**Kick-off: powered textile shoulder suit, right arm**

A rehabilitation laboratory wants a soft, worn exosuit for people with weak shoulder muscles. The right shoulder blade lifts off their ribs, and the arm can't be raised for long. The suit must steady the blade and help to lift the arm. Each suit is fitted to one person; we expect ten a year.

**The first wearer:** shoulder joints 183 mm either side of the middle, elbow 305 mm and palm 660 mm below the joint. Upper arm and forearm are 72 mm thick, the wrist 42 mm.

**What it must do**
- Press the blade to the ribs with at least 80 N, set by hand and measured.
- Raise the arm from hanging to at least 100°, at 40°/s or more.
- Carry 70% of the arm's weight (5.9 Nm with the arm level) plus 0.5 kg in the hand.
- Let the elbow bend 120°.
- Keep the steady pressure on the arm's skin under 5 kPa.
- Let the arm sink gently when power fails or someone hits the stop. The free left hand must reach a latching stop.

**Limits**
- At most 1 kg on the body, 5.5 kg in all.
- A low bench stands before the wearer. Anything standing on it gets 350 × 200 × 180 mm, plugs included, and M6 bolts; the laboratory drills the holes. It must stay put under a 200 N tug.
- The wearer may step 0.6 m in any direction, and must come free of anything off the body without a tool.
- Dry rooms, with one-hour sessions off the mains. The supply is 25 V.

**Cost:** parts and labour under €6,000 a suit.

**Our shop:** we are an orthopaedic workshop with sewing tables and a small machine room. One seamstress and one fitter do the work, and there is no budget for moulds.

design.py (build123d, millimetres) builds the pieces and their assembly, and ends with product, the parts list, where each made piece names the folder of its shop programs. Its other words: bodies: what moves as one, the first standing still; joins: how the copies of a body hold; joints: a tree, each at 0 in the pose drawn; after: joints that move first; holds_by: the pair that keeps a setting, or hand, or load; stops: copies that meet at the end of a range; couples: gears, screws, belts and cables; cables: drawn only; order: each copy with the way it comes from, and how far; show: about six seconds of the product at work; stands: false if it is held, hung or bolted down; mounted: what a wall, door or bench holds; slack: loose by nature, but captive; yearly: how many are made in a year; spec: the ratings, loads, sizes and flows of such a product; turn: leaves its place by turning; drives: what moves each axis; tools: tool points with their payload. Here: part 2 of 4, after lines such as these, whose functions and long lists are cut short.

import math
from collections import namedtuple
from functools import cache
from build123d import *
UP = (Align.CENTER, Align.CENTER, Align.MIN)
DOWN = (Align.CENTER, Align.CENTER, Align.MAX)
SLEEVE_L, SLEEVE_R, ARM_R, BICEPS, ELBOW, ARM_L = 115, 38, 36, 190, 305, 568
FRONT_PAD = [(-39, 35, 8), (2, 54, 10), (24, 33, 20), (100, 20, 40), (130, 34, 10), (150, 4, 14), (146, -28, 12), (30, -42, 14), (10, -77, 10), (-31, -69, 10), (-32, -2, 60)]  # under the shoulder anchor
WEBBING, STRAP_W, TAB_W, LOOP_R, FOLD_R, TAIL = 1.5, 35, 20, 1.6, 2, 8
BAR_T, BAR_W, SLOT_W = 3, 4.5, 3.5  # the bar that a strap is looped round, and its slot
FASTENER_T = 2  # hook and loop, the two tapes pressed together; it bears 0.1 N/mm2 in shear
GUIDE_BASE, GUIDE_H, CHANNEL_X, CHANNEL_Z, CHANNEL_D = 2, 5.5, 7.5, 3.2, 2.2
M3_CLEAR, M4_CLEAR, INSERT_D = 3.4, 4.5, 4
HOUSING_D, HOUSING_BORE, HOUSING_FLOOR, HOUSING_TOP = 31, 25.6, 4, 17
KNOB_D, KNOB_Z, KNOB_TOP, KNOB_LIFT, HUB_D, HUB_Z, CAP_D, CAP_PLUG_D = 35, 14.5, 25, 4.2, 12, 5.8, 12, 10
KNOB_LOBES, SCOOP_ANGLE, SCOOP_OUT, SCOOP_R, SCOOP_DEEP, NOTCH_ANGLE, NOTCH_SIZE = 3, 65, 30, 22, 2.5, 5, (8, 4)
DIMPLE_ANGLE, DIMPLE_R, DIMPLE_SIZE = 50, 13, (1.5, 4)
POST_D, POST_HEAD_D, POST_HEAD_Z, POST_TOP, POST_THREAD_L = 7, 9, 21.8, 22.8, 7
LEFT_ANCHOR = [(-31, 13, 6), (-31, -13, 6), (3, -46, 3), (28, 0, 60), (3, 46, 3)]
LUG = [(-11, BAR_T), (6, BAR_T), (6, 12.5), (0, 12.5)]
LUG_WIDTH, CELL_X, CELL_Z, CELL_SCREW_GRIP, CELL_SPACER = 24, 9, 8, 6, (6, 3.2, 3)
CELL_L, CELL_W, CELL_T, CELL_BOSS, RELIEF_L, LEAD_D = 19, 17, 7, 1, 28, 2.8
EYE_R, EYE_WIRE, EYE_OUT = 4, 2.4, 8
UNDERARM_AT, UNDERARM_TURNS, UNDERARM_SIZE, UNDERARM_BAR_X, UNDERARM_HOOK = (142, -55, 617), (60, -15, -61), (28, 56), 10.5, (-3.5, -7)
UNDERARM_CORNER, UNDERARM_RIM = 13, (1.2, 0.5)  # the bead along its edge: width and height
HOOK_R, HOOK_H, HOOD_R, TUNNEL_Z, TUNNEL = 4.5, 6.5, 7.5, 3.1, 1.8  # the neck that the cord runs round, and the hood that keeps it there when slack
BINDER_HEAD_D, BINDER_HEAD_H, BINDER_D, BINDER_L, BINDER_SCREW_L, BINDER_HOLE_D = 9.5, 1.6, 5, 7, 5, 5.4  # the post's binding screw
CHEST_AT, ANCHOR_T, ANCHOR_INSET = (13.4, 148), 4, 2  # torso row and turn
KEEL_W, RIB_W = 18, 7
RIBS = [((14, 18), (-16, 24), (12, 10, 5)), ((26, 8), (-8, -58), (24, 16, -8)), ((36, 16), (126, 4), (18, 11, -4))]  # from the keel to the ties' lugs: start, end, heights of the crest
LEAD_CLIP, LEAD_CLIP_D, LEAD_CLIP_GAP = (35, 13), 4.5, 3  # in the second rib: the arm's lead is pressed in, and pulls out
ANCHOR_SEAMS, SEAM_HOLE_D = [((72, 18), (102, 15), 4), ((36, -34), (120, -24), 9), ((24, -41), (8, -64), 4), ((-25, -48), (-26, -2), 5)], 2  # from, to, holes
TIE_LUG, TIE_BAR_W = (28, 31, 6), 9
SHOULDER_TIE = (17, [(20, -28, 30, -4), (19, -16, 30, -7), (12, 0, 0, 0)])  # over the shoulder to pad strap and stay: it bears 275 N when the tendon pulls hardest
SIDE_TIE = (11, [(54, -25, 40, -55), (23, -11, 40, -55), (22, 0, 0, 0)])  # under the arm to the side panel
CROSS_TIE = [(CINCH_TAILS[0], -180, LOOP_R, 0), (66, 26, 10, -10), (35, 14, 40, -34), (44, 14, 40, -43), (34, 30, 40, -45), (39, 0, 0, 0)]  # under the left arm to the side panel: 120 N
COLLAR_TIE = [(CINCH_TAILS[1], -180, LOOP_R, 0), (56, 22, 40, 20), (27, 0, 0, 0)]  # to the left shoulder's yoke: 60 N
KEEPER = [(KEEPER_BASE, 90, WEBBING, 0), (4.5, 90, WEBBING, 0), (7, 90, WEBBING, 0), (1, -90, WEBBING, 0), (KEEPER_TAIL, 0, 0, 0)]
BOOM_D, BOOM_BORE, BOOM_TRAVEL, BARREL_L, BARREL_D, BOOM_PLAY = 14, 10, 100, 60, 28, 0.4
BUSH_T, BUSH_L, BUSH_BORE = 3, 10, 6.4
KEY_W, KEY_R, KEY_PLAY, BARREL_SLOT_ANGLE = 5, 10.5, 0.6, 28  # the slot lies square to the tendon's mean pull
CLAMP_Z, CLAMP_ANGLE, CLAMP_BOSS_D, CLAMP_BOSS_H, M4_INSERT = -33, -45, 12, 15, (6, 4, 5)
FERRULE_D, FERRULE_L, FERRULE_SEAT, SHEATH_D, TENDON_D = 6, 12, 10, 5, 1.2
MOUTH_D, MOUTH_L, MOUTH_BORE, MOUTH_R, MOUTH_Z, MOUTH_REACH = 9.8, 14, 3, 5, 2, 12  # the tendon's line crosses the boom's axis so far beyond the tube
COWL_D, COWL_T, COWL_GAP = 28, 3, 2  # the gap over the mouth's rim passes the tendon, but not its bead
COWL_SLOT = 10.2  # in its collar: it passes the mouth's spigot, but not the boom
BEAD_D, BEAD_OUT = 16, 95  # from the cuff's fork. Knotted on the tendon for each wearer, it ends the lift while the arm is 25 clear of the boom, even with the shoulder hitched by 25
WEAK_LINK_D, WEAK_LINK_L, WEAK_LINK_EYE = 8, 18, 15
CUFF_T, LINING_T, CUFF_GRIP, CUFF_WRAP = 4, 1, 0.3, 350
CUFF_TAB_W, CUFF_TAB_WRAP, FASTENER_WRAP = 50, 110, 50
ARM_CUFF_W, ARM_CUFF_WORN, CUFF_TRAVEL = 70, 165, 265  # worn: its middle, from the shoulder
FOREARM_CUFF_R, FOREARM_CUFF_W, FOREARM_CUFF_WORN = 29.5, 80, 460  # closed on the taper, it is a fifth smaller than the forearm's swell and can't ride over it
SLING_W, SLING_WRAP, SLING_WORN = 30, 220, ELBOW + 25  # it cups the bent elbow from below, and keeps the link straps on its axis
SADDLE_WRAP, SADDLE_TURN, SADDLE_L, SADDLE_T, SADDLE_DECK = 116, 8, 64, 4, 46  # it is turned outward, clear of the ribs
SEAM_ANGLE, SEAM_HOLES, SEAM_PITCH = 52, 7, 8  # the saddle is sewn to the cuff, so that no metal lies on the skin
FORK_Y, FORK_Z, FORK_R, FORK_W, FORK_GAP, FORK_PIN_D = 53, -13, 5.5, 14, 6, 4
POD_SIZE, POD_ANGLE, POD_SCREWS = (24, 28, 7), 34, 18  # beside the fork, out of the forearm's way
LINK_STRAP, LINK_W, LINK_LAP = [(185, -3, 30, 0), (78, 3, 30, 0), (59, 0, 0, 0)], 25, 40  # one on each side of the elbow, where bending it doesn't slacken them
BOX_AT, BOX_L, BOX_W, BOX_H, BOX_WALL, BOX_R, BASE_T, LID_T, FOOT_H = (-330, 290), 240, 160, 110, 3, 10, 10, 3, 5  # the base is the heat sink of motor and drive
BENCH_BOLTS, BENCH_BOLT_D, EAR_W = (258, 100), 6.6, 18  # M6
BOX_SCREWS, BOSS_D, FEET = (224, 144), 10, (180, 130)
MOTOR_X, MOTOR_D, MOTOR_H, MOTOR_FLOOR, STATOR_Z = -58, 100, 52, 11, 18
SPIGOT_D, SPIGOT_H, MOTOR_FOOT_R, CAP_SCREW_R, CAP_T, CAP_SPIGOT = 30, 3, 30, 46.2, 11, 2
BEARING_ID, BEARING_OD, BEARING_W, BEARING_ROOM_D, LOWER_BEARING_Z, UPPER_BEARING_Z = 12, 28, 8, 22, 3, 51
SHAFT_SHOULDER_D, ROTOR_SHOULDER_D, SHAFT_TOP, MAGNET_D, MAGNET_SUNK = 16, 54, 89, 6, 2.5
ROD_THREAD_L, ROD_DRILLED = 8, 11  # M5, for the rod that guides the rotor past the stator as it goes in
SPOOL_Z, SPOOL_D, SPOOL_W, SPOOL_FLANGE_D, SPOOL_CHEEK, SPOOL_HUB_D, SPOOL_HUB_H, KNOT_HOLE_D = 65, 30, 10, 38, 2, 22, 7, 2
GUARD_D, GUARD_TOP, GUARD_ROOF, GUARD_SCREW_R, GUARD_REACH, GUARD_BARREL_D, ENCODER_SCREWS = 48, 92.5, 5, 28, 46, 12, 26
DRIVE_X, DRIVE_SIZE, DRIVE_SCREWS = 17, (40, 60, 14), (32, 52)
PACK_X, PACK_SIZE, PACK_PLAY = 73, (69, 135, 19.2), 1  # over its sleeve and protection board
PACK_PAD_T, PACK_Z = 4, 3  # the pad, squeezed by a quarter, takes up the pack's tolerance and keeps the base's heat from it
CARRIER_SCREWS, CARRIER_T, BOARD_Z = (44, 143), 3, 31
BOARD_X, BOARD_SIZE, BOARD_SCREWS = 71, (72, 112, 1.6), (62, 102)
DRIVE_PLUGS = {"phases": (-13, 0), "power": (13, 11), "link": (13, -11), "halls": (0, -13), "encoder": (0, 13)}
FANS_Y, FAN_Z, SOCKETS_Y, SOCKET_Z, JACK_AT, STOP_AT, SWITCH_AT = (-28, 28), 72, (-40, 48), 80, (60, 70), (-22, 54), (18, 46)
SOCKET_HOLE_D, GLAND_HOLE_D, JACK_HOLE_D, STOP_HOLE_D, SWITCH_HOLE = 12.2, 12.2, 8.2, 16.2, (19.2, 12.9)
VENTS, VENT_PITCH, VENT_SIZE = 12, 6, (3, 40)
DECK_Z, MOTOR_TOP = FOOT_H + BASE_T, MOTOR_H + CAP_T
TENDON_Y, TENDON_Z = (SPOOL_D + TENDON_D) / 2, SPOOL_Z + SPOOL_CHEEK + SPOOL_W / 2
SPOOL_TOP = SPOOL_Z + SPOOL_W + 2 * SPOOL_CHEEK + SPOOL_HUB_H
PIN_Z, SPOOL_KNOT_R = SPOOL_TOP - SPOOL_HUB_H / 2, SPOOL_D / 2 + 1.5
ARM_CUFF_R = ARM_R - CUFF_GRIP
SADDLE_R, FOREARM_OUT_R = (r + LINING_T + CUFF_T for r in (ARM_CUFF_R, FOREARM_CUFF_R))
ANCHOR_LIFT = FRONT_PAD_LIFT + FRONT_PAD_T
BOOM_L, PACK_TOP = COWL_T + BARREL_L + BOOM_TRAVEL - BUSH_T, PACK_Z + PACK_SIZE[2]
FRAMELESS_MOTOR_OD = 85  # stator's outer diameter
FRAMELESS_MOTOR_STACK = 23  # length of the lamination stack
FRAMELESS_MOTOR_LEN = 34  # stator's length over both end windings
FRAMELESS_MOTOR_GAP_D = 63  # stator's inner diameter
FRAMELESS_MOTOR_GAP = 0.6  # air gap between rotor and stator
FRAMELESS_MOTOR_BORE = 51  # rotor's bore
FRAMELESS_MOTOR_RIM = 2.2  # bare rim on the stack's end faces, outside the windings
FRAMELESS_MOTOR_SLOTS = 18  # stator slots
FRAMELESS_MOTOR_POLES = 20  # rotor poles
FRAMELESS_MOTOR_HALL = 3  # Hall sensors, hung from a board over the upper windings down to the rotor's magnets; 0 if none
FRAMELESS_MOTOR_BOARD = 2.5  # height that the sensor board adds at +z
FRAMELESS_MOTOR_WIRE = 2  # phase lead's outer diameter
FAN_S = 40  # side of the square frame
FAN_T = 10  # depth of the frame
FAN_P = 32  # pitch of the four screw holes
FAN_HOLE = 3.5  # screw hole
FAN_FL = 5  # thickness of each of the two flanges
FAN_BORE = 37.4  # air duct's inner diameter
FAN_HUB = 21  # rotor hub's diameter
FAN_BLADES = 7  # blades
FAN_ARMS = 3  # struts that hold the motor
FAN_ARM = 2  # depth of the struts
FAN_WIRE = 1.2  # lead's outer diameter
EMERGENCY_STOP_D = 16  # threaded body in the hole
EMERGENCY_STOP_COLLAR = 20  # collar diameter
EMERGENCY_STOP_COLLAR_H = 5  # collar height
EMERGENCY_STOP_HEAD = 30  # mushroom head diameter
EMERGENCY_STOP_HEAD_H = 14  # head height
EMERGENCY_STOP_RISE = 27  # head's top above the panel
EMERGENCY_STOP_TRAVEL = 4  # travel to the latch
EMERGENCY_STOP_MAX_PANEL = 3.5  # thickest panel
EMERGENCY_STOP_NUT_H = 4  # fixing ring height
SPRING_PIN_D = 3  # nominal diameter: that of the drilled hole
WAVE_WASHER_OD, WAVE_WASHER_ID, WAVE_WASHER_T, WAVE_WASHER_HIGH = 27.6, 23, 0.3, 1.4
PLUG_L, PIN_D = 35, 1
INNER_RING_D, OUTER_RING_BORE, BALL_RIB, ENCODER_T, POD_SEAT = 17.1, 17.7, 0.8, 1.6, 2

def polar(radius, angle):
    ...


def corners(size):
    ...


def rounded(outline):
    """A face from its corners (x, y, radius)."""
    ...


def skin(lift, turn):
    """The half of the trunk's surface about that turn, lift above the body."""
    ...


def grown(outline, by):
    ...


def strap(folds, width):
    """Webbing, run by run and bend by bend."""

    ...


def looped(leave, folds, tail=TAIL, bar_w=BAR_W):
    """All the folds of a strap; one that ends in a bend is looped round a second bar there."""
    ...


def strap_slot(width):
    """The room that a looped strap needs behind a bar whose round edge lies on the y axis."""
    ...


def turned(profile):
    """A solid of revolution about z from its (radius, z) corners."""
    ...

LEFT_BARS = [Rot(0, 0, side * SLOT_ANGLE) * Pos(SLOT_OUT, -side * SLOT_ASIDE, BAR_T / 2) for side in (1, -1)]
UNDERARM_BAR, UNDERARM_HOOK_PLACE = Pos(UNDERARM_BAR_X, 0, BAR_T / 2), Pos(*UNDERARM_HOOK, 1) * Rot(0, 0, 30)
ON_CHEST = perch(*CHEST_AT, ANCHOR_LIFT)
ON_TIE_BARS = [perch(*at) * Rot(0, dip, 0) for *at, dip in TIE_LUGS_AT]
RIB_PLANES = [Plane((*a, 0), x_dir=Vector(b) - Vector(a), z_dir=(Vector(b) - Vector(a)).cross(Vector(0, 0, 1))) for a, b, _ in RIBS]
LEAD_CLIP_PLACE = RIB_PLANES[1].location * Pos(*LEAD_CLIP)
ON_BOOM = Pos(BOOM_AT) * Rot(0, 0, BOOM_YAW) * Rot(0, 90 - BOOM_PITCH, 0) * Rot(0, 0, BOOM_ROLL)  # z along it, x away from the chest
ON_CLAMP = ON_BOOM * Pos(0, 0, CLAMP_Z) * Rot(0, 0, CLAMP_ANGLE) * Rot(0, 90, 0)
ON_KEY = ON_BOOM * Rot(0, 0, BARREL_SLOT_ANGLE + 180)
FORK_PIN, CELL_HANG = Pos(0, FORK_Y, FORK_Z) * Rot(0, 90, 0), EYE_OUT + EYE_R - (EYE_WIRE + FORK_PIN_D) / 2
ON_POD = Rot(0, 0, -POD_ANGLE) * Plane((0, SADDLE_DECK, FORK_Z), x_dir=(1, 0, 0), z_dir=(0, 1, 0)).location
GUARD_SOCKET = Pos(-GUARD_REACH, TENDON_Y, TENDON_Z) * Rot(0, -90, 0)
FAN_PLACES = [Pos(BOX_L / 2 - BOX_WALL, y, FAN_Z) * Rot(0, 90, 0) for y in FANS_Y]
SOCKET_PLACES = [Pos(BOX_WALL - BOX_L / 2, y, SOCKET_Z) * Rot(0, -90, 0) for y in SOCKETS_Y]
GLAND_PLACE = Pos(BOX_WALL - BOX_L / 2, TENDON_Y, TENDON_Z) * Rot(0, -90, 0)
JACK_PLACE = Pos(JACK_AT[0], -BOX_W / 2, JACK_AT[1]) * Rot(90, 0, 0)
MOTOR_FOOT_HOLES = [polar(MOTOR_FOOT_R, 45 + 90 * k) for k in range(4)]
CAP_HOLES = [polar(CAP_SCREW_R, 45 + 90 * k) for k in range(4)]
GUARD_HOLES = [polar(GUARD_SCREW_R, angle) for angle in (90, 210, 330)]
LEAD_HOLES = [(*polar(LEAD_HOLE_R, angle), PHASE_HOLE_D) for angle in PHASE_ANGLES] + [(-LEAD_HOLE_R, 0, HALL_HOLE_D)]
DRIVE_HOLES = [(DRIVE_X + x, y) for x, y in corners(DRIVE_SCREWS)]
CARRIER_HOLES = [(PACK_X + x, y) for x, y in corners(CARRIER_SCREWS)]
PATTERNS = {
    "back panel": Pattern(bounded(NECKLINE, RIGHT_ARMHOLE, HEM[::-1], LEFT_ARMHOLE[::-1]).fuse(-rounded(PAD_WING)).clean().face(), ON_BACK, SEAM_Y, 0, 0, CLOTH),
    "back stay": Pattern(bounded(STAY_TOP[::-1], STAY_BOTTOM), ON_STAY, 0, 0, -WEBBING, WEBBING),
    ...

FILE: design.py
def make_knob():
    rim, skirt, web = KNOB_D / 2, HOUSING_D / 2 + 0.4, HOUSING_TOP + 0.5
    blank = turned([(0, HUB_Z), (HUB_D / 2, HUB_Z), (HUB_D / 2, web), (skirt, web), (skirt, KNOB_Z), (rim - 0.4, KNOB_Z), (rim, KNOB_Z + 1.5),
                    (rim, KNOB_TOP - 3), (rim - 0.6, KNOB_TOP - 1.2), (rim - 1.6, KNOB_TOP - 0.8), (CAP_D / 2 + 0.2, KNOB_TOP), (CAP_D / 2 + 0.2, KNOB_TOP - 1), (0, KNOB_TOP - 1)])
    with BuildPart() as scoops:  # they leave a three-lobed crown inside the rim, with a notch in one lobe
        with Locations((0, 0, KNOB_TOP)):
            with PolarLocations(SCOOP_OUT, KNOB_LOBES, start_angle=SCOOP_ANGLE):
                Cone(SCOOP_R - 2 * SCOOP_DEEP, SCOOP_R, SCOOP_DEEP, align=DOWN)
        with BuildSketch(Plane.XY.offset(KNOB_TOP)):
            with PolarLocations(rim - 3, 1, start_angle=NOTCH_ANGLE):
                SlotOverall(*NOTCH_SIZE)
        extrude(amount=-0.7 * SCOOP_DEEP)
        with BuildSketch(Plane.XY.offset(KNOB_TOP)):  # an oval dimple in the scoop beside it
            with PolarLocations(DIMPLE_R, 1, start_angle=DIMPLE_ANGLE):
                Ellipse(*DIMPLE_SIZE)
        extrude(amount=-SCOOP_DEEP - 0.8)
        Cylinder(rim - 1.8, 2 * KNOB_TOP, align=UP, mode=Mode.INTERSECT)
    with BuildPart() as knob:
        add(blank)
        add(scoops.part, mode=Mode.SUBTRACT)
        with Locations((0, 0, KNOB_TOP)):
            CounterBoreHole(POST_D / 2 + 0.1, CAP_PLUG_D / 2, KNOB_TOP - POST_HEAD_Z + KNOB_LIFT)
    return knob.part


def make_knob_cap():
    plug = CAP_PLUG_D / 2
    return turned([(0, POST_TOP + 0.5), (plug - 0.4, POST_TOP + 0.5), (plug, POST_TOP + 0.9), (plug, KNOB_TOP - 1), (CAP_D / 2, KNOB_TOP - 1),
                   (CAP_D / 2, KNOB_TOP), (CAP_D / 2 - 1, KNOB_TOP + 0.5), (0, KNOB_TOP + 0.5)])


def cell_screw_way():
    """The hole and counterbore behind a load cell whose fixed end lies at the origin."""
    return Solid.make_cylinder(M3_CLEAR / 2, CELL_SCREW_GRIP, Plane.YZ.offset(-CELL_SCREW_GRIP)).fuse(Solid.make_cylinder(3.1, 20, Plane.YZ.offset(-CELL_SCREW_GRIP - 20)))


def make_left_anchor():
    slots = [bar * strap_slot(STRAP_W) for bar in LEFT_BARS]
    with BuildPart() as anchor:
        extrude(rounded(LEFT_ANCHOR), BAR_T)
        chamfer(anchor.edges().filter_by(Plane.XY), 0.6)
        add(slots, mode=Mode.SUBTRACT)
        with BuildSketch(Plane.XZ):  # the ramped lug that carries the load cell
            Polygon(*LUG, align=None)
        extrude(amount=LUG_WIDTH / 2, both=True)
        add(Pos(CELL_X, 0, CELL_Z) * cell_screw_way(), mode=Mode.SUBTRACT)
    return anchor.part


def cord_hook(foot):
    """A neck that the cord loops round, in a tunnel that is open only towards the strands, at -x."""
    with BuildPart() as hook:
        with Locations((0, 0, foot)):
            Cylinder(HOOD_R, HOOK_H - foot, align=UP)
        fillet(hook.edges().group_by(Axis.Z)[-1], 1.2)
        with BuildSketch(Plane.XY.offset(TUNNEL_Z)):
            with Locations((-HOOD_R, 0)):
                SlotCenterToCenter(2 * HOOD_R, 2 * (HOOK_R + TUNNEL))
            Circle(HOOK_R, mode=Mode.SUBTRACT)
        extrude(amount=TUNNEL / 2, both=True, mode=Mode.SUBTRACT)
        with Locations((-HOOK_R - 0.8, 0, TUNNEL_Z)):  # room for the strands to rise
            Box(HOOD_R, 2 * HOOD_R, HOOK_H, align=(Align.MAX, Align.CENTER, Align.MIN), mode=Mode.SUBTRACT)
    return hook.part


def make_underarm_anchor():
    hook, slot = UNDERARM_HOOK_PLACE * cord_hook(BAR_T - 2), UNDERARM_BAR * strap_slot(TAB_W)
    with BuildPart() as anchor:
        with BuildSketch():
            RectangleRounded(*UNDERARM_SIZE, UNDERARM_CORNER)
        extrude(amount=BAR_T)
        chamfer(anchor.edges().filter_by(Plane.XY), 0.6)
        with BuildSketch(Plane.XY.offset(BAR_T)):  # a bead on the strands' side
            for inset, mode in ((0.6, Mode.ADD), (0.6 + UNDERARM_RIM[0], Mode.SUBTRACT)):
                RectangleRounded(*[size - 2 * inset for size in UNDERARM_SIZE], UNDERARM_CORNER - inset, mode=mode)
            Rectangle(*UNDERARM_SIZE, align=(Align.MIN, Align.CENTER), mode=Mode.SUBTRACT)
        extrude(amount=UNDERARM_RIM[1])
        add(slot, mode=Mode.SUBTRACT)
        add(hook)
        with Locations((*UNDERARM_HOOK, HOOK_H + 1)):
            Hole(HOOK_R - 2, 2)
    return anchor.part


def make_shoulder_post():
    hook = cord_hook(0)
    with BuildPart() as post:
        extrude(rounded([(7, -7, 6), (7, 7, 6), (-19, 5, 4), (-19, -5, 4)]), GUIDE_BASE)
        add(hook)
        with BuildSketch(Plane.XY.offset(GUIDE_BASE)):  # a ring-shaped rib keeps the two strands apart
            with Locations((-12.5, 0)):
                RectangleRounded(8, 7, 3)
                RectangleRounded(5.5, 4.5, 1.8, mode=Mode.SUBTRACT)
        extrude(amount=2)
        Hole(BINDER_HOLE_D / 2)
    return post.part


# Lift: worn pieces


def tie_room():
    """The room that a tie needs round its bar, whose round edge lies on the y axis."""
    with BuildPart() as room:
        with BuildSketch(Plane.XZ):
            with Locations((-SLOT_W - BAR_T / 2, 0)):
                Rectangle(TIE_LUG[0], 8 * BAR_T, align=(Align.MIN, Align.CENTER))
            with Locations(((TIE_BAR_W - BAR_T) / 2, 0)):
                SlotOverall(TIE_BAR_W, BAR_T, mode=Mode.SUBTRACT)
        extrude(amount=(TAB_W + 1.5) / 2, both=True)
    return room.part


def make_shoulder_anchor():
    boom, key, clamp, *bars = (ON_CHEST.inverse() * place for place in (ON_BOOM, ON_KEY, ON_CLAMP, *ON_TIE_BARS))
    inner, outer = (ON_CHEST.inverse() * skin(ANCHOR_LIFT + t, 180) for t in (0, ANCHOR_T))
    floor, bore, room, back = PATTERNS["front pad"].floor, (BOOM_D + BOOM_PLAY) / 2, tie_room(), -COWL_T - BARREL_L
    outline = Plane.XY.offset(floor) * grown(rounded(FRONT_PAD), -ANCHOR_INSET)
    stitches = [Vector(a) + (Vector(b) - Vector(a)) * k / (count - 1) for a, b, count in ANCHOR_SEAMS for k in range(count)]
    way = boom * turned([(0, COWL_D), (COWL_D / 2 + 1, COWL_D), (COWL_D / 2 + 1, -COWL_T), (bore + 0.6, -COWL_T), (bore, -COWL_T - 0.6), (bore, back + 0.6), (bore + 0.6, back),
                         (KEY_R + 1, back), (KEY_R + 1, -2 * BOOM_L), (0, -2 * BOOM_L)])
    with BuildPart() as anchor:
        extrude(outline, -2 * floor, dir=(0, 0, 1))
        split(bisect_by=outer, keep=Keep.BOTTOM)
        with Locations(boom * Pos(0, 0, -COWL_T)):  # the keel under the barrel
            Box(40, KEEL_W, BARREL_L, align=(Align.MAX, Align.CENTER, Align.MAX))
        for plane, (start, end, crest) in zip(RIB_PLANES, RIBS):
            length = math.dist(start, end)
            with BuildSketch(plane):
                Polygon((0, floor / 2), (length, floor / 2), *zip((length, length / 2, 0), crest[::-1]), align=None)
            extrude(amount=RIB_W / 2, both=True)
        extrude(outline, -2 * floor, dir=(0, 0, 1), mode=Mode.INTERSECT)
        for bar in bars:
            with BuildSketch(Plane(bar).offset(TIE_LUG[2] / 2)):
                with Locations((TIE_BAR_W - BAR_T / 2 - TIE_LUG[0] / 2, 0)):
                    RectangleRounded(*TIE_LUG[:2], 4)
            extrude(amount=-3 * TIE_LUG[2])
        split(bisect_by=inner, keep=Keep.TOP)
        with Locations(boom * Pos(0, 0, -COWL_T)):
            Cylinder(BARREL_D / 2, BARREL_L, align=DOWN)
        with Locations(clamp):
            Cylinder(CLAMP_BOSS_D / 2, CLAMP_BOSS_H, align=UP)
            Cylinder(M4_INSERT[2] / 2, CLAMP_BOSS_H, align=UP, mode=Mode.SUBTRACT)
        add([way, *[bar * room for bar in bars]], mode=Mode.SUBTRACT)
        with Locations(key * Pos(0, 0, back)):  # the slot, and opposite it the notch that stops and clocks the drawn-out boom
            Box(BARREL_D, KEY_W + KEY_PLAY, BARREL_L, align=(Align.MAX, Align.CENTER, Align.MIN), mode=Mode.SUBTRACT)
            Box(KEY_R + KEY_PLAY, KEY_W + KEY_PLAY, BUSH_T, align=(Align.MIN, Align.CENTER, Align.MIN), mode=Mode.SUBTRACT)
        with BuildSketch(Plane(LEAD_CLIP_PLACE)):
            Circle(LEAD_CLIP_D / 2)
            Rectangle(LEAD_CLIP_GAP, 2 * LEAD_CLIP_D, align=(Align.CENTER, Align.MIN))
        extrude(amount=RIB_W / 2 + 0.5, both=True, mode=Mode.SUBTRACT)
        with Locations(stitches):  # it is sewn to its pad, so that no metal lies on the collarbone
            Cylinder(SEAM_HOLE_D / 2, -2 * floor, mode=Mode.SUBTRACT)
    return anchor.part


def make_shoulder_tie():
    return strap(looped(*SHOULDER_TIE, bar_w=TIE_BAR_W), TAB_W)


def make_side_tie():
    return strap(looped(*SIDE_TIE, bar_w=TIE_BAR_W), TAB_W)


def make_cross_tie():
    return strap(CROSS_TIE, TAB_W)


def make_collar_tie():
    return strap(COLLAR_TIE, TAB_W)


def make_sheath_keeper():
    return strap(KEEPER, TAB_W)


def make_boom():
    with BuildPart() as boom:
        with BuildSketch():
            Circle(BOOM_D / 2)
            Circle(BOOM_BORE / 2, mode=Mode.SUBTRACT)
        extrude(amount=-BOOM_L)
    return boom.part


def make_boom_bush():  # its key stops the boom in its working place, and it leads the sheath in
    bore, plug, rim = BUSH_BORE / 2, BOOM_BORE / 2 - 0.15, BOOM_D / 2 - 0.1
    blank = turned([(bore + 2, -BUSH_T), (rim - 0.5, -BUSH_T), (rim, 0.5 - BUSH_T), (rim, 0), (plug, 0), (plug, BUSH_L - 0.4), (plug - 0.4, BUSH_L), (bore, BUSH_L), (bore, 1)])
    with BuildPart() as bush:
        add(blank)
        with Locations((KEY_R, 0, 0)):
            Box(KEY_R - rim + 1.5, KEY_W, BUSH_T, align=(Align.MAX, Align.CENTER, Align.MAX))
    return bush.part


MOUTH_CROWN_R = MOUTH_BORE / 2 + MOUTH_R
MOUTH_OUTSIDE = [(MOUTH_D / 2 - 0.4, -MOUTH_L), (MOUTH_D / 2, 0.4 - MOUTH_L), (MOUTH_D / 2, 0), (MOUTH_CROWN_R + MOUTH_R, 0), (MOUTH_CROWN_R + MOUTH_R, MOUTH_Z)]


def make_tendon_mouth():
    """A polished half-round rim, so that the tendon can leave toward the arm at any elevation."""
    bore, seat, floor = MOUTH_BORE / 2, FERRULE_D / 2 + 0.1, FERRULE_SEAT - MOUTH_L
    with BuildPart() as mouth:
        with BuildSketch(Plane.XZ):
            with BuildLine():
                Polyline((bore, MOUTH_Z), (bore, floor), (seat, floor), (seat, -MOUTH_L), *MOUTH_OUTSIDE)
                CenterArc((MOUTH_CROWN_R, MOUTH_Z), MOUTH_R, 0, 180)
            make_face()
        revolve(axis=Axis.Z)
    return mouth.part


def make_mouth_cowl():
    """Its edge is the stop for the tendon's bead. It slides onto the mouth from the side, and the boom, pushed through its collar, locks it there."""
    rim, tube, roof = MOUTH_CROWN_R + MOUTH_R + 0.1, BOOM_D / 2 + 0.1, MOUTH_Z + MOUTH_R + COWL_GAP
    with BuildPart() as cowl:
        with BuildSketch(Plane.XZ):
            Polygon((tube + 0.4, -COWL_T), (COWL_D / 2, -COWL_T), (COWL_D / 2, 0), (tube, 0), (tube, 0.4 - COWL_T), align=None)
        revolve(axis=Axis.Z)
        Box(COWL_SLOT, COWL_D, COWL_T, align=(Align.CENTER, Align.MIN, Align.MAX), mode=Mode.SUBTRACT)
        with BuildSketch(Plane.XZ):  # the wall, on the side that the tendon never takes
            Polygon((rim, 0), (COWL_D / 2, 0), (COWL_D / 2, roof), (rim, roof), align=None)
        revolve(axis=Axis.Z, revolution_arc=-180)
        with Locations((0, 0, roof)):
            Cylinder(COWL_D / 2, COWL_T, align=UP)
        fillet(cowl.faces().sort_by(Axis.Z)[-1].edges(), COWL_T - 1)
    return cowl.part


def wrap(radius, thickness, width, angle, middle):
    """A band round the z axis, whose middle lies at that angle from x."""
    with BuildPart() as band:
        with BuildSketch(Plane.XZ.rotated((0, 0, middle - angle / 2))):
            with Locations((radius + thickness / 2, 0)):
                Rectangle(thickness, width)
        revolve(axis=Axis.Z, revolution_arc=angle)
    return band.part


BANDS = {
    "arm lining": (ARM_CUFF_R, LINING_T, ARM_CUFF_W, CUFF_WRAP, 90),
    "arm cuff": (ARM_CUFF_R + LINING_T, CUFF_T, ARM_CUFF_W, CUFF_WRAP, 90),
    "arm cuff tab": (SADDLE_R + FASTENER_T, WEBBING, CUFF_TAB_W, CUFF_TAB_WRAP, -90),
    "elbow sling": (ARM_CUFF_R, LINING_T + CUFF_T, SLING_W, SLING_WRAP, -90),
    "forearm lining": (FOREARM_CUFF_R, LINING_T, FOREARM_CUFF_W, CUFF_WRAP, 90),
    "forearm cuff": (FOREARM_CUFF_R + LINING_T, CUFF_T, FOREARM_CUFF_W, CUFF_WRAP, 90),
    "forearm cuff tab": (FOREARM_OUT_R + FASTENER_T, WEBBING, CUFF_TAB_W, CUFF_TAB_WRAP, -90),
}


def make_arm_lining():
    return wrap(*BANDS["arm lining"])


def make_arm_cuff():
    return wrap(*BANDS["arm cuff"])


def make_arm_cuff_tab():  # it is pulled taut across the cuff's gap, and holds by hook and loop at both ends
    return wrap(*BANDS["arm cuff tab"])


def make_elbow_sling():
    return wrap(*BANDS["elbow sling"])


def make_forearm_lining():
    return wrap(*BANDS["forearm lining"])


def make_forearm_cuff():
    return wrap(*BANDS["forearm cuff"])


def make_forearm_cuff_tab():
    return wrap(*BANDS["forearm cuff tab"])


def make_link_strap():  # sewn to arm cuff and sling; its hook-and-loop end is pulled taut and laid on the forearm cuff, which sets its length
    return strap(LINK_STRAP, LINK_W)


def make_arm_anchor():
    """A stiff saddle that spreads the tendon's tilt along the cuff, with a fork for the load cell and a deck for the sensor pod."""
    saddle = wrap(SADDLE_R, SADDLE_T, SADDLE_L, SADDLE_WRAP, 90 - SADDLE_TURN)
    with BuildPart() as anchor:
        with BuildSketch(Plane.YZ):
            with Locations((0, FORK_Z)):
                Polygon((ARM_R, -3 * FORK_R), (SADDLE_R + 1, -3 * FORK_R), (FORK_Y, -FORK_R), (FORK_Y, FORK_R), (SADDLE_R + 1, 3 * FORK_R), (ARM_R, 3 * FORK_R), align=None)
            with Locations((FORK_Y, FORK_Z)):
                Circle(FORK_R)
        extrude(amount=FORK_W / 2, both=True)
        Box(FORK_GAP, 4 * FORK_Y, SADDLE_L, mode=Mode.SUBTRACT)
        with Locations(ON_POD):
            Box(POD_SIZE[0] + 2, POD_SIZE[1], SADDLE_DECK - ARM_R, align=DOWN)
        Cylinder(SADDLE_R + 1, 2 * SADDLE_L, mode=Mode.SUBTRACT)
        add(saddle)
        with Locations(FORK_PIN):
            Cylinder(FORK_PIN_D / 2 + 0.15, FORK_W, mode=Mode.SUBTRACT)
        with Locations([Rot(0, 0, side * SEAM_ANGLE - SADDLE_TURN) * Rot(-90, 0, 0) for side in (-1, 1)]):
            with GridLocations(0, SEAM_PITCH, 1, SEAM_HOLES):
                Cylinder(SEAM_HOLE_D / 2, 2 * ARM_R, align=UP, mode=Mode.SUBTRACT)
        with Locations([ON_POD * Pos(side * POD_SCREWS / 2, 0, 0) for side in (-1, 1)]):
            Cylinder(0.9, 10, align=DOWN, mode=Mode.SUBTRACT)
    return anchor.part


# Lift: the drive

STATOR_SEAT_D, WINDING_ROOM_D = FRAMELESS_MOTOR_OD + 0.05, FRAMELESS_MOTOR_OD - 2.4
BEARING_SEAT_R = BEARING_OD / 2 + 0.01  # H7: both outer rings slide in, and the wave washer holds them home
HOUSING_OUTSIDE = [(SPIGOT_D / 2 - 0.5, -SPIGOT_H), (SPIGOT_D / 2, 0.5 - SPIGOT_H), (SPIGOT_D / 2, 0), (MOTOR_D / 2 - 0.5, 0), (MOTOR_D / 2, 0.5), (MOTOR_D / 2, MOTOR_H)]
HOUSING_INSIDE = [(STATOR_SEAT_D / 2 + 0.5, MOTOR_H), (STATOR_SEAT_D / 2, MOTOR_H - 0.5), (STATOR_SEAT_D / 2, STATOR_Z), (WINDING_ROOM_D / 2, STATOR_Z),
                  (WINDING_ROOM_D / 2, MOTOR_FLOOR), (BEARING_OD / 2 + 0.5, MOTOR_FLOOR), (BEARING_SEAT_R, MOTOR_FLOOR - 0.5), (BEARING_SEAT_R, LOWER_BEARING_Z),
                  (BEARING_ROOM_D / 2, LOWER_BEARING_Z), (BEARING_ROOM_D / 2, -SPIGOT_H)]
CAP_THREAD_L, CAP_DRILLED = 10.5, 13


def make_motor_housing():
    blank = turned(HOUSING_OUTSIDE + HOUSING_INSIDE)
    with BuildPart() as housing:
        add(blank)
        with Locations([(x, y, MOTOR_FLOOR) for x, y in MOTOR_FOOT_HOLES]):
            Hole(2, MOTOR_FLOOR)  # M4
        with Locations([(x, y, MOTOR_H) for x, y in CAP_HOLES]):
            Hole(1.5, CAP_THREAD_L)  # M3
            Hole(1.25, CAP_DRILLED)
    return housing.part


CAP_Z, PRELOAD_Z = MOTOR_H - CAP_SPIGOT, UPPER_BEARING_Z + BEARING_W + WAVE_WASHER_HIGH
CAP_OUTSIDE = [(FRAMELESS_MOTOR_OD / 2 - 0.5, CAP_Z), (FRAMELESS_MOTOR_OD / 2, CAP_Z + 0.5), (FRAMELESS_MOTOR_OD / 2, MOTOR_H), (MOTOR_D / 2, MOTOR_H), (MOTOR_D / 2, MOTOR_TOP)]
CAP_INSIDE = [(BEARING_OD / 2 + 0.5, CAP_Z), (BEARING_SEAT_R, CAP_Z + 0.5), (BEARING_SEAT_R, PRELOAD_Z), (BEARING_ROOM_D / 2, PRELOAD_Z), (BEARING_ROOM_D / 2, MOTOR_TOP)]


def make_motor_cap():
    blank = turned(CAP_OUTSIDE + CAP_INSIDE[::-1])
    with BuildPart() as cap:
        add(blank)
        with Locations([(x, y, MOTOR_TOP) for x, y in CAP_HOLES]):
            Hole(M3_CLEAR / 2, CAP_T)
        with Locations([(x, y, MOTOR_TOP) for x, y in GUARD_HOLES]):
            Hole(1.5, CAP_T + CAP_SPIGOT)  # M3
        for x, y, d in LEAD_HOLES:
            with Locations((x, y, MOTOR_TOP)):
                Hole(d / 2, CAP_T + CAP_SPIGOT)
    return cap.part


ROTOR_Z, ROTOR_TOP = STATOR_Z - 2, STATOR_Z + FRAMELESS_MOTOR_STACK + 2
JOURNAL_R, ROTOR_SEAT_R, SPOOL_SEAT_R = BEARING_ID / 2 + 0.003, FRAMELESS_MOTOR_BORE / 2 - 0.02, BEARING_ID / 2 - 0.015
SHAFT_LOWER = [(JOURNAL_R - 0.5, LOWER_BEARING_Z), (JOURNAL_R, LOWER_BEARING_Z + 0.5), (JOURNAL_R, MOTOR_FLOOR), (SHAFT_SHOULDER_D / 2, MOTOR_FLOOR),
               (SHAFT_SHOULDER_D / 2, ROTOR_Z - 3), (ROTOR_SHOULDER_D / 2, ROTOR_Z - 3)]
SHAFT_UPPER = [(SPOOL_SEAT_R - 0.5, SHAFT_TOP), (SPOOL_SEAT_R, SHAFT_TOP - 0.5), (SPOOL_SEAT_R, UPPER_BEARING_Z + BEARING_W + 1), (JOURNAL_R, UPPER_BEARING_Z + BEARING_W),
               (JOURNAL_R, UPPER_BEARING_Z), (SHAFT_SHOULDER_D / 2, UPPER_BEARING_Z), (SHAFT_SHOULDER_D / 2, ROTOR_TOP), (ROTOR_SEAT_R - 0.5, ROTOR_TOP),
               (ROTOR_SEAT_R, ROTOR_TOP - 0.5), (ROTOR_SEAT_R, ROTOR_Z), (ROTOR_SHOULDER_D / 2, ROTOR_Z)]


def make_motor_shaft():
    blank = turned([(0, LOWER_BEARING_Z), *SHAFT_LOWER, *SHAFT_UPPER[::-1], (0, SHAFT_TOP)])
    with BuildPart() as shaft:
        add(blank)
        with Locations((0, 0, SHAFT_TOP)):
            Hole(MAGNET_D / 2 + 0.05, MAGNET_SUNK)
        with Locations((0, 0, LOWER_BEARING_Z)):
            Cylinder(2.5, ROD_THREAD_L, align=UP, mode=Mode.SUBTRACT)  # M5
            Cylinder(2.1, ROD_DRILLED, align=UP, mode=Mode.SUBTRACT)
        with Locations(Location((0, 0, PIN_Z), (0, 90, 0))):
            Cylinder(SPRING_PIN_D / 2, SPOOL_D, mode=Mode.SUBTRACT)
    return shaft.part


def make_tendon_spool():
    with BuildPart() as spool:
        with Locations((0, 0, SPOOL_Z)):
            Cylinder(SPOOL_HUB_D / 2, SPOOL_TOP - SPOOL_Z, align=UP)
            Cylinder(SPOOL_D / 2, SPOOL_W + SPOOL_CHEEK, align=UP)
        with Locations((0, 0, SPOOL_Z), (0, 0, SPOOL_Z + SPOOL_CHEEK + SPOOL_W)):
            Cylinder(SPOOL_FLANGE_D / 2, SPOOL_CHEEK, align=UP)
        with Locations((0, 0, SPOOL_TOP)):
            Hole(BEARING_ID / 2)
        with Locations((0, SPOOL_KNOT_R, SPOOL_Z + SPOOL_W + 2 * SPOOL_CHEEK)):
            Hole(KNOT_HOLE_D / 2, SPOOL_CHEEK)  # the tendon is knotted behind this hole
        with Locations(Location((0, 0, PIN_Z), (0, 90, 0))):
            Cylinder(SPRING_PIN_D / 2, SPOOL_D, mode=Mode.SUBTRACT)
    return spool.part

def make_spool_guard():
    with BuildPart() as guard:
        with BuildSketch(Plane.XY.offset(MOTOR_TOP)):
            Circle(GUARD_SCREW_R + 4.5)
        extrude(amount=3)
        with Locations((0, 0, MOTOR_TOP)):
            Cylinder(GUARD_D / 2, GUARD_TOP - MOTOR_TOP, align=UP)
        with Locations((-GUARD_REACH / 2, TENDON_Y, MOTOR_TOP)):  # the arm that takes the sheath's push
            Box(GUARD_REACH, 8, TENDON_Z - MOTOR_TOP, align=UP)
        with Locations(GUARD_SOCKET):
            Cylinder(GUARD_BARREL_D / 2, GUARD_REACH, align=DOWN)
            Cylinder(1.5, GUARD_REACH, align=DOWN, mode=Mode.SUBTRACT)
            Cylinder(FERRULE_D / 2 + 0.1, FERRULE_SEAT, align=DOWN, mode=Mode.SUBTRACT)
        with Locations((0, 0, GUARD_TOP - GUARD_ROOF)):  # the gap round the spool is less than the tendon
            Cylinder(SPOOL_FLANGE_D / 2 + 0.6, GUARD_TOP, align=DOWN, mode=Mode.SUBTRACT)
        with Locations((0, 0, GUARD_TOP)):
            Hole(BEARING_ID / 2 + 1.5, GUARD_ROOF)
        with Locations([(x, y, MOTOR_TOP + 3) for x, y in GUARD_HOLES]):
            Hole(M3_CLEAR / 2, 3)
        with Locations([(0, side * ENCODER_SCREWS / 2, GUARD_TOP) for side in (-1, 1)]):
            Hole(0.9, GUARD_ROOF)
    return guard.part


def make_base_plate():
    with BuildPart() as base:
        with BuildSketch():
            RectangleRounded(BOX_L, BOX_W, BOX_R)
            with GridLocations(0, BENCH_BOLTS[1], 1, 2):  # ears
                SlotCenterToCenter(BENCH_BOLTS[0], EAR_W)
        extrude(amount=-BASE_T)
        with Locations(corners(BENCH_BOLTS)):
            Hole(BENCH_BOLT_D / 2)
        with Locations((MOTOR_X, 0)):
            Hole(SPIGOT_D / 2 + 0.2)
            with Locations(MOTOR_FOOT_HOLES):
                Hole(M4_CLEAR / 2)
        with Locations(corners(BOX_SCREWS)):
            Hole(M3_CLEAR / 2)
        with Locations(DRIVE_HOLES + CARRIER_HOLES):
            Hole(1.5)  # M3
    return base.part


def make_box():
    with BuildPart() as box:
        with BuildSketch():
            RectangleRounded(BOX_L, BOX_W, BOX_R)
            RectangleRounded(BOX_L - 2 * BOX_WALL, BOX_W - 2 * BOX_WALL, BOX_R - BOX_WALL, mode=Mode.SUBTRACT)
            with Locations(corners(BOX_SCREWS)):
                Circle(BOSS_D / 2 + 0.5)
        extrude(amount=BOX_H)
        with Locations([(x, y, z) for x, y in corners(BOX_SCREWS) for z in (0, BOX_H)]):
            Cylinder(INSERT_D / 2, 16, mode=Mode.SUBTRACT)
        with BuildSketch(Plane.XZ):  # the air leaves beside the motor
            with Locations((MOTOR_X, MOTOR_H - 8)):
                with GridLocations(VENT_PITCH, 0, VENTS, 1):
                    SlotOverall(*VENT_SIZE[::-1], rotation=90)
        extrude(amount=BOX_W, both=True, mode=Mode.SUBTRACT)
        with BuildSketch(*[Plane(place) for place in FAN_PLACES]):  # grilles and screw holes
            with GridLocations(0, 4.6, 1, 8):
                Rectangle(FAN_S, VENT_SIZE[0])
            Circle(FAN_BORE / 2, mode=Mode.INTERSECT)
            with Locations(corners((FAN_P, FAN_P))):
                Circle(M3_CLEAR / 2)
        extrude(amount=BOX_WALL, mode=Mode.SUBTRACT)
        for places, d in ((SOCKET_PLACES, SOCKET_HOLE_D), ([JACK_PLACE], JACK_HOLE_D), ([GLAND_PLACE], GLAND_HOLE_D)):
            with Locations(places):
                Cylinder(d / 2, 2 * BOX_WALL + 1, mode=Mode.SUBTRACT)
    return box.part


def make_lid():
    with BuildPart() as lid:
        with BuildSketch():
            RectangleRounded(BOX_L, BOX_W, BOX_R)
            with Locations(corners(BOX_SCREWS)):
                Circle(M3_CLEAR / 2, mode=Mode.SUBTRACT)
            with Locations(STOP_AT):
                Circle(STOP_HOLE_D / 2, mode=Mode.SUBTRACT)
            with Locations(SWITCH_AT):
                Rectangle(*SWITCH_HOLE, mode=Mode.SUBTRACT)
        extrude(amount=LID_T)
    return lid.part


def make_battery_pad():
    with BuildPart() as pad:
        with BuildSketch():
            RectangleRounded(*PACK_SIZE[:2], 3)
        extrude(amount=PACK_PAD_T)
    return pad.part


def make_board_carrier():
    """It bridges the battery, shuts it in, and carries the control board."""
    wide, long = (size + PACK_PLAY for size in PACK_SIZE[:2])
    with BuildPart() as carrier:
        with BuildSketch():
            with Locations((PACK_X, 0)):
                RectangleRounded(wide + 7, BOARD_SIZE[1] + 8, 4)
                RectangleRounded(CARRIER_SCREWS[0] + 10, CARRIER_SCREWS[1] + 8, 4)
        extrude(amount=PACK_TOP + CARRIER_T)
        with Locations((PACK_X, 0, 0)):
            Box(wide, long, PACK_TOP, align=UP, mode=Mode.SUBTRACT)
            Box(2 * wide, 70, PACK_TOP, align=UP, mode=Mode.SUBTRACT)  # air and leads
        with Locations(CARRIER_HOLES):
            Hole(M3_CLEAR / 2)
        with Locations([(BOARD_X + x, y, BOARD_Z) for x, y in corners(BOARD_SCREWS)]):
            Cylinder(4, BOARD_Z - PACK_TOP, align=DOWN)
            Hole(INSERT_D / 2, 6)
    return carrier.part


def make_control_board():
    with BuildPart() as board:
        with BuildSketch():
            Rectangle(*BOARD_SIZE[:2])
            with Locations(corners(BOARD_SCREWS)):
                Circle(1.6, mode=Mode.SUBTRACT)
        extrude(amount=BOARD_SIZE[2])
    return board.part


# Bought parts


def make_load_cell():  # M3 at both ends; the fixed end is at the origin
    with BuildPart() as cell:
        with Locations((CELL_BOSS + CELL_L / 2, 0, 0)):
            Box(CELL_L, CELL_W, CELL_T)
            chamfer(cell.edges().filter_by(Axis.X), 0.6)
            with Locations((0, 0, CELL_T / 2)):
                Box(CELL_L - 5, CELL_W - 6, 0.4, mode=Mode.SUBTRACT)
            with Locations((CELL_L / 2 - 1.6, 0, CELL_T / 2), (1.6 - CELL_L / 2, 0, CELL_T / 2)):  # the seams of its cover
                Box(0.4, CELL_W, 0.6, mode=Mode.SUBTRACT)
            Cylinder(2.8, CELL_L + 2 * CELL_BOSS, rotation=(0, 90, 0))
        with Locations((0, 0, 0), (CELL_L + 2 * CELL_BOSS, 0, 0)):
            Cylinder(1.5, 10, rotation=(0, 90, 0), mode=Mode.SUBTRACT)
    return cell.part


def make_cell_relief():  # the spring and sleeve on the cell's lead
    coils = [(r, 0.5 + k * 1.2 + dz) for k in range(12) for r, dz in ((1.9, 0), (2.3, 0.6))]
    return turned([(LEAD_D / 2, 0), (2.3, 0), *coils, (2.2, 16), (1.9, RELIEF_L), (LEAD_D / 2, RELIEF_L)])


def make_eye_bolt():
    with BuildPart() as eye:
        with Locations((EYE_OUT, 0, 0)):
            Torus(EYE_R, EYE_WIRE / 2)
        with Locations(Rot(0, 90, 0)):
            Cylinder(1.5, 4, align=DOWN)
            Cylinder(2.2, 1, align=UP)
            Cylinder(EYE_WIRE / 2 - 0.1, EYE_OUT - EYE_R, align=UP)
    return eye.part


def make_weak_link():  # a calibrated pin joins its halves; the tendon is spliced into its eye
    r = WEAK_LINK_D / 2
    blank = turned([(0, -4), (1.5, -4), (1.5, 0), (r - 0.5, 0), (r, 0.5), (r, 5.7), (r - 0.3, 6), (r, 6.3), (r, WEAK_LINK_L - 1), (r - 1, WEAK_LINK_L), (0, WEAK_LINK_L)])
    with BuildPart() as link:
        add(blank)
        with Locations([(side * r, 0, WEAK_LINK_L) for side in (-1, 1)]):
            Box(WEAK_LINK_D - 3, WEAK_LINK_D, 2 * (WEAK_LINK_L - WEAK_LINK_EYE), align=DOWN, mode=Mode.SUBTRACT)
        with Locations(Location((0, 0, WEAK_LINK_EYE), (0, 90, 0))):
            Cylinder(TENDON_D, WEAK_LINK_D, mode=Mode.SUBTRACT)
    return link.part


def make_stop_bead():
    with BuildPart() as bead:
        Sphere(BEAD_D / 2)
        Cylinder(TENDON_D / 2 + 0.1, BEAD_D, mode=Mode.SUBTRACT)
    return bead.part


def flat_fastener(length, thickness):
    with BuildPart() as tapes:
        Box(length, TAB_W, thickness, align=(Align.MAX, Align.CENTER, Align.CENTER))
    return tapes.part


def make_sheath_gland():  # M12 x 1.5, tightened on the sheath; the panel's front lies on z = 0
    blank = turned([(SHEATH_D / 2, -8), (6, -8), (6, 5.5), (8.3, 5.5), (8.3, 16), (7.9, 18), (6, 22), (SHEATH_D / 2, 22)])
    hexagon = nut(12, 15, 3.5)
    with BuildPart() as gland:
        add([blank, hexagon])
    return gland.part


def make_ferrule():
    return turned([(1.1, 0), (FERRULE_D / 2 - 0.4, 0), (FERRULE_D / 2, 0.4), (FERRULE_D / 2, FERRULE_L), (SHEATH_D / 2, FERRULE_L), (SHEATH_D / 2, 1), (1.1, 1)])


def make_sensor_pod():
    with BuildPart() as pod:
        with BuildSketch():
            RectangleRounded(*POD_SIZE[:2], 2)
        extrude(amount=POD_SIZE[2])
        with Locations([(side * POD_SCREWS / 2, 0, POD_SIZE[2]) for side in (-1, 1)]):
            CounterBoreHole(1.2, 2.3, POD_SIZE[2] - POD_SEAT)
    return pod.part


def make_encoder():
    with BuildPart() as encoder:
        Box(20, ENCODER_SCREWS + 6, ENCODER_T, align=UP)
        Box(5, 4.4, 1, align=DOWN)  # the chip, over the magnet
        with Locations((6, 0, ENCODER_T)):
            Box(6, 14, 5, align=UP)  # keyed socket
        with Locations([(0, side * ENCODER_SCREWS / 2) for side in (-1, 1)]):
            Hole(1.2)
    return encoder.part


def make_servo_drive():
    with BuildPart() as drive:
        Box(*DRIVE_SIZE[:2], 3, align=UP)  # heat spreader
        Box(DRIVE_SIZE[0] - 2, DRIVE_SCREWS[1] - 8, DRIVE_SIZE[2] - 5, align=UP)
        with Locations(*DRIVE_PLUGS.values()):  # keyed sockets
            Box(8, 16, DRIVE_SIZE[2], align=UP)
        with Locations(corners(DRIVE_SCREWS)):
            Hole(M3_CLEAR / 2)
    return drive.part


def make_battery():
    with BuildPart() as pack:
        with BuildSketch(Plane.YZ):  # the sleeve, over cells, strips and protection board
            with Locations((0, PACK_SIZE[2] / 2)):
                RectangleRounded(*PACK_SIZE[1:], 6)
        extrude(amount=PACK_SIZE[0] / 2, both=True)
    return pack.part


def ring(outer, bore, height):
    return turned([(bore / 2, 0), (outer / 2, 0), (outer / 2, height), (bore / 2, height)])


def bearing_rings():
    with BuildPart() as inner:
        add(ring(INNER_RING_D, BEARING_ID, BEARING_W))
        with Locations((0, 0, BEARING_W / 2)):
            Torus(OUTER_RING_BORE / 2, BALL_RIB + 0.05, mode=Mode.SUBTRACT)
    with BuildPart() as outer:
        add(ring(BEARING_OD, OUTER_RING_BORE, BEARING_W))
        with Locations((0, 0, BEARING_W / 2)):
            Torus(OUTER_RING_BORE / 2, BALL_RIB)
    return inner.part, outer.part


def screw(d, length, head, socket):
    """head: the (radius, z) corners of the head above its seat; socket: the key's size."""
    blank = turned([(0, -length), (d / 2 - 0.35, -length), (d / 2, 0.35 - length), (d / 2, 0), *head, (0, head[-1][1])])
    with BuildPart() as bolt:
        add(blank)
        with BuildSketch(Plane.XY.offset(head[-1][1])):
            RegularPolygon(socket / 2, 6, major_radius=False)
        extrude(amount=-0.55 * head[-1][1], mode=Mode.SUBTRACT)
    return bolt.part


def button_screw(d, length):
    return screw(d, length, [(0.95 * d, 0), (0.95 * d, 0.1 * d), (0.85 * d, 0.26 * d), (0.66 * d, 0.43 * d), (0.42 * d, 0.55 * d)], 0.64 * d)


def cap_screw(length, d=3):
    head, socket = {3: (2.75, 2.5), 4: (3.5, 3)}[d]
    return screw(d, length, [(head, 0), (head, 0.9 * d), (head - 0.25, d)], socket)


def tapping_screw():
    return screw(2.2, 6.5, [(2.1, 0), (2.1, 1), (1.4, 1.8)], 1.5)


def nut(d, across, height):
    with BuildPart() as hexagon:
        with BuildSketch():
            RegularPolygon(across / 2, 6, major_radius=False)
            Circle(d / 2, mode=Mode.SUBTRACT)
        extrude(amount=height)
    return hexagon.part


def insert(length, d=3, outer=INSERT_D):
    return turned([(d / 2, 0), (d / 2, -length), (outer / 2, -length), (outer / 2, 0)])


def binder_head():
    with BuildPart() as head:
        Cylinder(BINDER_HEAD_D / 2, BINDER_HEAD_H, align=UP)
        fillet(head.edges().group_by(Axis.Z)[-1], 1.2)
        with Locations((0, 0, BINDER_HEAD_H)):
            Box(BINDER_HEAD_D, 1, 0.8, align=DOWN, mode=Mode.SUBTRACT)  # slot
    return head.part


def make_post_screw():
    head = binder_head()
    with BuildPart() as male:
        add(head)
        Cylinder(2, BINDER_SCREW_L, align=DOWN)
    return male.part


def make_post_nut():  # its head lies between the pad and its strap
    head = binder_head()
    with BuildPart() as barrel:
        add(head)
        Cylinder(BINDER_D / 2, BINDER_L, align=DOWN)
        Cylinder(2, BINDER_L, align=DOWN, mode=Mode.SUBTRACT)
    return barrel.part


def make_foot():
    return turned([(0, 0), (0, -FOOT_H), (6.7, -FOOT_H), (8, 0)])


def make_main_switch():
    with BuildPart() as switch:
        Box(19, 12.7, 11, align=DOWN)
        Box(21, 15, 2, align=UP)
        with BuildSketch(Plane.XZ):
            Polygon((-8.3, 2), (8.3, 2), (8.3, 5), (0, 3), (-8.3, 3), align=None)
        extrude(amount=5, both=True)
        with Locations((-3.5, 0, -11), (3.5, 0, -11)):
            Box(0.8, 4.8, 6, align=DOWN)
    return switch.part


def make_charge_jack():
    return turned([(0, -13), (3.25, -13), (3.25, -8), (4, -8), (4, 0), (5, 0), (5, 2), (2.8, 2), (2.8, -7), (1, -7), (1, 0), (0, 0)])


def gx_pins(count, first, middle):
    return [polar(2.7, first + 360 * k / count) for k in range(count)] + [(0, 0)] * middle


def gx_socket(pins):  # GX12; the panel's back lies on z = 0
    blank = turned([(0, -6.5), (6, -6.5), (6, -2), (7.5, -2), (7.5, 0), (6, 0), (6, 9.5), (4.8, 9.5), (4.8, 1), (0, 1)])
    with BuildPart() as socket:
        add(blank)
        with Locations([(x, y, -10) for x, y in gx_pins(*pins)]):
            Cylinder(PIN_D / 2, 17, align=UP)
    return socket.part


def gx_plug(pins):
    blank = turned([(0, 1), (4.65, 1), (4.65, 9.5), (6, 9.5), (6, 5.5), (7.5, 5.5), (7.5, 13), (6.5, 13), (6.5, 24), (4.5, 27), (4.5, PLUG_L), (2, PLUG_L), (2, 20), (0, 20)])
    with BuildPart() as plug:
        add(blank)
        with Locations(gx_pins(*pins)):
            Cylinder(PIN_D / 2 + 0.05, 8, align=UP, mode=Mode.SUBTRACT)
        with Locations((0, 0, 9)):
            with PolarLocations(7.5, 20):  # the ring's grip
                Box(0.7, 0.8, 8, mode=Mode.SUBTRACT)
        with Locations((5, 0, PLUG_L - 3.5), (-5, 0, PLUG_L - 3.5)):  # the cable clamp's ears
            Box(3, 5, 5)
    return plug.part


def make_frameless_motor_stack():
    with BuildPart() as stack:
        with Locations((0, 0, FRAMELESS_MOTOR_STACK / 2)):
            Cylinder(FRAMELESS_MOTOR_OD / 2, FRAMELESS_MOTOR_STACK)
            Cylinder(FRAMELESS_MOTOR_GAP_D / 2, FRAMELESS_MOTOR_STACK, mode=Mode.SUBTRACT)
        with Locations((0, 0, FRAMELESS_MOTOR_STACK / 2)):
            with PolarLocations(FRAMELESS_MOTOR_GAP_D / 2, FRAMELESS_MOTOR_SLOTS):
                Box(2.4, 1.2, FRAMELESS_MOTOR_STACK, mode=Mode.SUBTRACT)  # slot mouths between the teeth
    return stack.part


def make_frameless_motor_windings():
    tall = (FRAMELESS_MOTOR_LEN - FRAMELESS_MOTOR_STACK) / 2
    outer, inner = FRAMELESS_MOTOR_OD / 2 - FRAMELESS_MOTOR_RIM, FRAMELESS_MOTOR_GAP_D / 2 + 1.3
    with BuildPart() as windings:
        for z in (-tall / 2, FRAMELESS_MOTOR_STACK + tall / 2):
            with Locations((0, 0, z)):
                Cylinder(outer, tall)
                Cylinder(inner, tall, mode=Mode.SUBTRACT)
        ends = windings.edges().filter_by(GeomType.CIRCLE).group_by(Axis.Z)
        chamfer(ends[0] + ends[-1], tall * 0.3)
        for z in (-tall, FRAMELESS_MOTOR_STACK + tall):
            with Locations((0, 0, z)):
                with PolarLocations((outer + inner) / 2, FRAMELESS_MOTOR_SLOTS):
                    Box(outer - inner + 2, 0.5 + FRAMELESS_MOTOR_OD / 150, tall * 1.5, mode=Mode.SUBTRACT)  # between the coils
    return windings.part


def make_frameless_motor_rotor():
    outer = FRAMELESS_MOTOR_GAP_D / 2 - FRAMELESS_MOTOR_GAP
    with BuildPart() as rotor:
        with Locations((0, 0, FRAMELESS_MOTOR_STACK / 2)):
            Cylinder(outer, FRAMELESS_MOTOR_STACK + 4)  # the magnets stand 2 mm out at each end
            Cylinder(FRAMELESS_MOTOR_BORE / 2, FRAMELESS_MOTOR_STACK + 4, mode=Mode.SUBTRACT)
            with PolarLocations(outer, FRAMELESS_MOTOR_POLES):
                Box((outer - FRAMELESS_MOTOR_BORE / 2) * 1.1, 0.5, FRAMELESS_MOTOR_STACK + 4, mode=Mode.SUBTRACT)  # between the magnets
    return rotor.part


def make_frameless_motor_leads():
    top = (FRAMELESS_MOTOR_LEN + FRAMELESS_MOTOR_STACK) / 2
    mid = (FRAMELESS_MOTOR_OD / 2 - FRAMELESS_MOTOR_RIM + FRAMELESS_MOTOR_GAP_D / 2 + 1.3) / 2
    with BuildPart() as leads:
        for k in (-1, 0, 1):  # three phases; the first 15 mm of about 300
            with Locations(Location((0, 0, 0), (0, 0, 180 + (k + 0.5) * 360 / FRAMELESS_MOTOR_SLOTS)) * Location((mid, 0, top + 7.5))):
                Cylinder(FRAMELESS_MOTOR_WIRE / 2, 15)
        if FRAMELESS_MOTOR_HALL:
            with BuildPart(mode=Mode.ADD):
                with Locations((0, 0, top + 0.6)):
                    Cylinder(mid + 2, 1.2)
                    Cylinder(FRAMELESS_MOTOR_GAP_D / 2 + 0.4, 1.2, mode=Mode.SUBTRACT)
                    Box(FRAMELESS_MOTOR_OD, FRAMELESS_MOTOR_OD, 9, align=(Align.MAX, Align.CENTER, Align.CENTER), mode=Mode.SUBTRACT)
                for k in (-1, 0, 1):  # the sensors reach down beside the magnets' ends, 120 electrical degrees apart
                    with Locations(Location((0, 0, 0), (0, 0, k * 240 / FRAMELESS_MOTOR_POLES)) * Location((FRAMELESS_MOTOR_GAP_D / 2 + 0.65, 0, FRAMELESS_MOTOR_STACK + 0.2))):
                        Box(1, 2.8, top + 0.8 - FRAMELESS_MOTOR_STACK, align=(Align.CENTER, Align.CENTER, Align.MIN))
                for k in (-2, -1, 0, 1, 2):
                    with Locations((mid, k * 1.4, top + FRAMELESS_MOTOR_BOARD / 2)):
                        Box(1.2, 1.2, FRAMELESS_MOTOR_BOARD)  # pads of the five thin sensor leads
    return leads.part


def make_fan_frame():
    with BuildPart() as frame:
        with BuildSketch(Plane.XY, Plane.XY.offset(FAN_T - FAN_FL)):
            RectangleRounded(FAN_S, FAN_S, (FAN_S - FAN_P) * 0.42)
        extrude(amount=FAN_FL)
        with Locations((0, 0, FAN_T / 2)):
            Cylinder(FAN_S / 2 - 0.2, FAN_T)
            Cylinder(FAN_BORE / 2, FAN_T, mode=Mode.SUBTRACT)
        with Locations((0, 0, FAN_ARM / 2)):
            Cylinder(FAN_HUB / 2, FAN_ARM)  # motor's base, with the circuit board inside
        reach = (FAN_BORE + 1 - FAN_HUB) / 2 + 1
        for k in range(FAN_ARMS):
            with Locations(Location((0, 0, 0), (0, 0, 360 / FAN_ARMS * k - 90)) * Location((FAN_HUB / 2 - 1 + reach / 2, 0, FAN_ARM / 2))):
                Box(reach, 2 * FAN_WIRE + 1.4, FAN_ARM)
        with Locations(*[(x, y, FAN_T / 2) for x in (-FAN_P / 2, FAN_P / 2) for y in (-FAN_P / 2, FAN_P / 2)]):
            Cylinder(FAN_HOLE / 2, FAN_T, mode=Mode.SUBTRACT)
        with Locations((0, -FAN_HUB / 2 + 1 - FAN_S / 2, FAN_WIRE / 2)):
            Box(2 * FAN_WIRE + 0.1, FAN_S, FAN_WIRE + 0.1, mode=Mode.SUBTRACT)  # the leads' channel, out through the flange
    return frame.part


def make_fan_rotor():
    low, high = FAN_ARM + 0.4, FAN_T - 0.5
    tall, tip = high - low - 0.8, FAN_BORE / 2 - 0.012 * FAN_S - 0.1
    with BuildPart() as blade:
        for r, lean in ((FAN_HUB / 2 - 0.6, 48), (tip + 2, 28)):
            c, s = math.cos(math.radians(lean)), math.sin(math.radians(lean))
            half = tall / s / 2 * 0.94
            with BuildSketch(Plane((r, 0, (low + high) / 2), (0, c, s), (1, 0, 0))):
                with BuildLine():
                    ThreePointArc((-half, 0), (0, half * 0.14 + 0.5 + FAN_S / 150), (half, 0))
                    ThreePointArc((half, 0), (0, half * 0.14), (-half, 0))
                make_face()
        loft()
        with Locations((0, 0, (low + high) / 2)):
            Cylinder(tip, high - low, mode=Mode.INTERSECT)
    with BuildPart() as rotor:
        with Locations((0, 0, (low + high) / 2)):
            Cylinder(FAN_HUB / 2, high - low)
        fillet(rotor.edges().group_by(Axis.Z)[-1], FAN_HUB * 0.04)
        for k in range(FAN_BLADES):
            add(blade.part.rotate(Axis.Z, 360 / FAN_BLADES * k))
    return rotor.part


def make_emergency_stop_body():
    with BuildPart() as body:
        Cylinder(EMERGENCY_STOP_COLLAR / 2, EMERGENCY_STOP_COLLAR_H, align=(Align.CENTER, Align.CENTER, Align.MIN))
        fillet(body.edges().group_by(Axis.Z)[-1], 1.2)
        Cylinder(EMERGENCY_STOP_D / 2, EMERGENCY_STOP_MAX_PANEL + EMERGENCY_STOP_NUT_H + 2, rotation=(180, 0, 0), align=(Align.CENTER, Align.CENTER, Align.MIN))
        with Locations((0, 0, EMERGENCY_STOP_COLLAR_H)):
            Cylinder(0.41 * EMERGENCY_STOP_D + 0.15, 2 * EMERGENCY_STOP_TRAVEL + 2, mode=Mode.SUBTRACT)  # the head's stem slides here
    return body.part


def make_emergency_stop_head():
    with BuildPart() as head:
        with Locations((0, 0, EMERGENCY_STOP_RISE - EMERGENCY_STOP_HEAD_H / 2)):
            Cylinder(EMERGENCY_STOP_HEAD / 2, EMERGENCY_STOP_HEAD_H)
        fillet(head.edges().group_by(Axis.Z)[-1], 0.5 * EMERGENCY_STOP_HEAD_H)
        fillet(head.edges().group_by(Axis.Z)[0], 1.5)
        with Locations((0, 0, EMERGENCY_STOP_COLLAR_H - 0.8)):
            Cylinder(0.41 * EMERGENCY_STOP_D, EMERGENCY_STOP_RISE - EMERGENCY_STOP_COLLAR_H - 2, align=(Align.CENTER, Align.CENTER, Align.MIN))
    return head.part
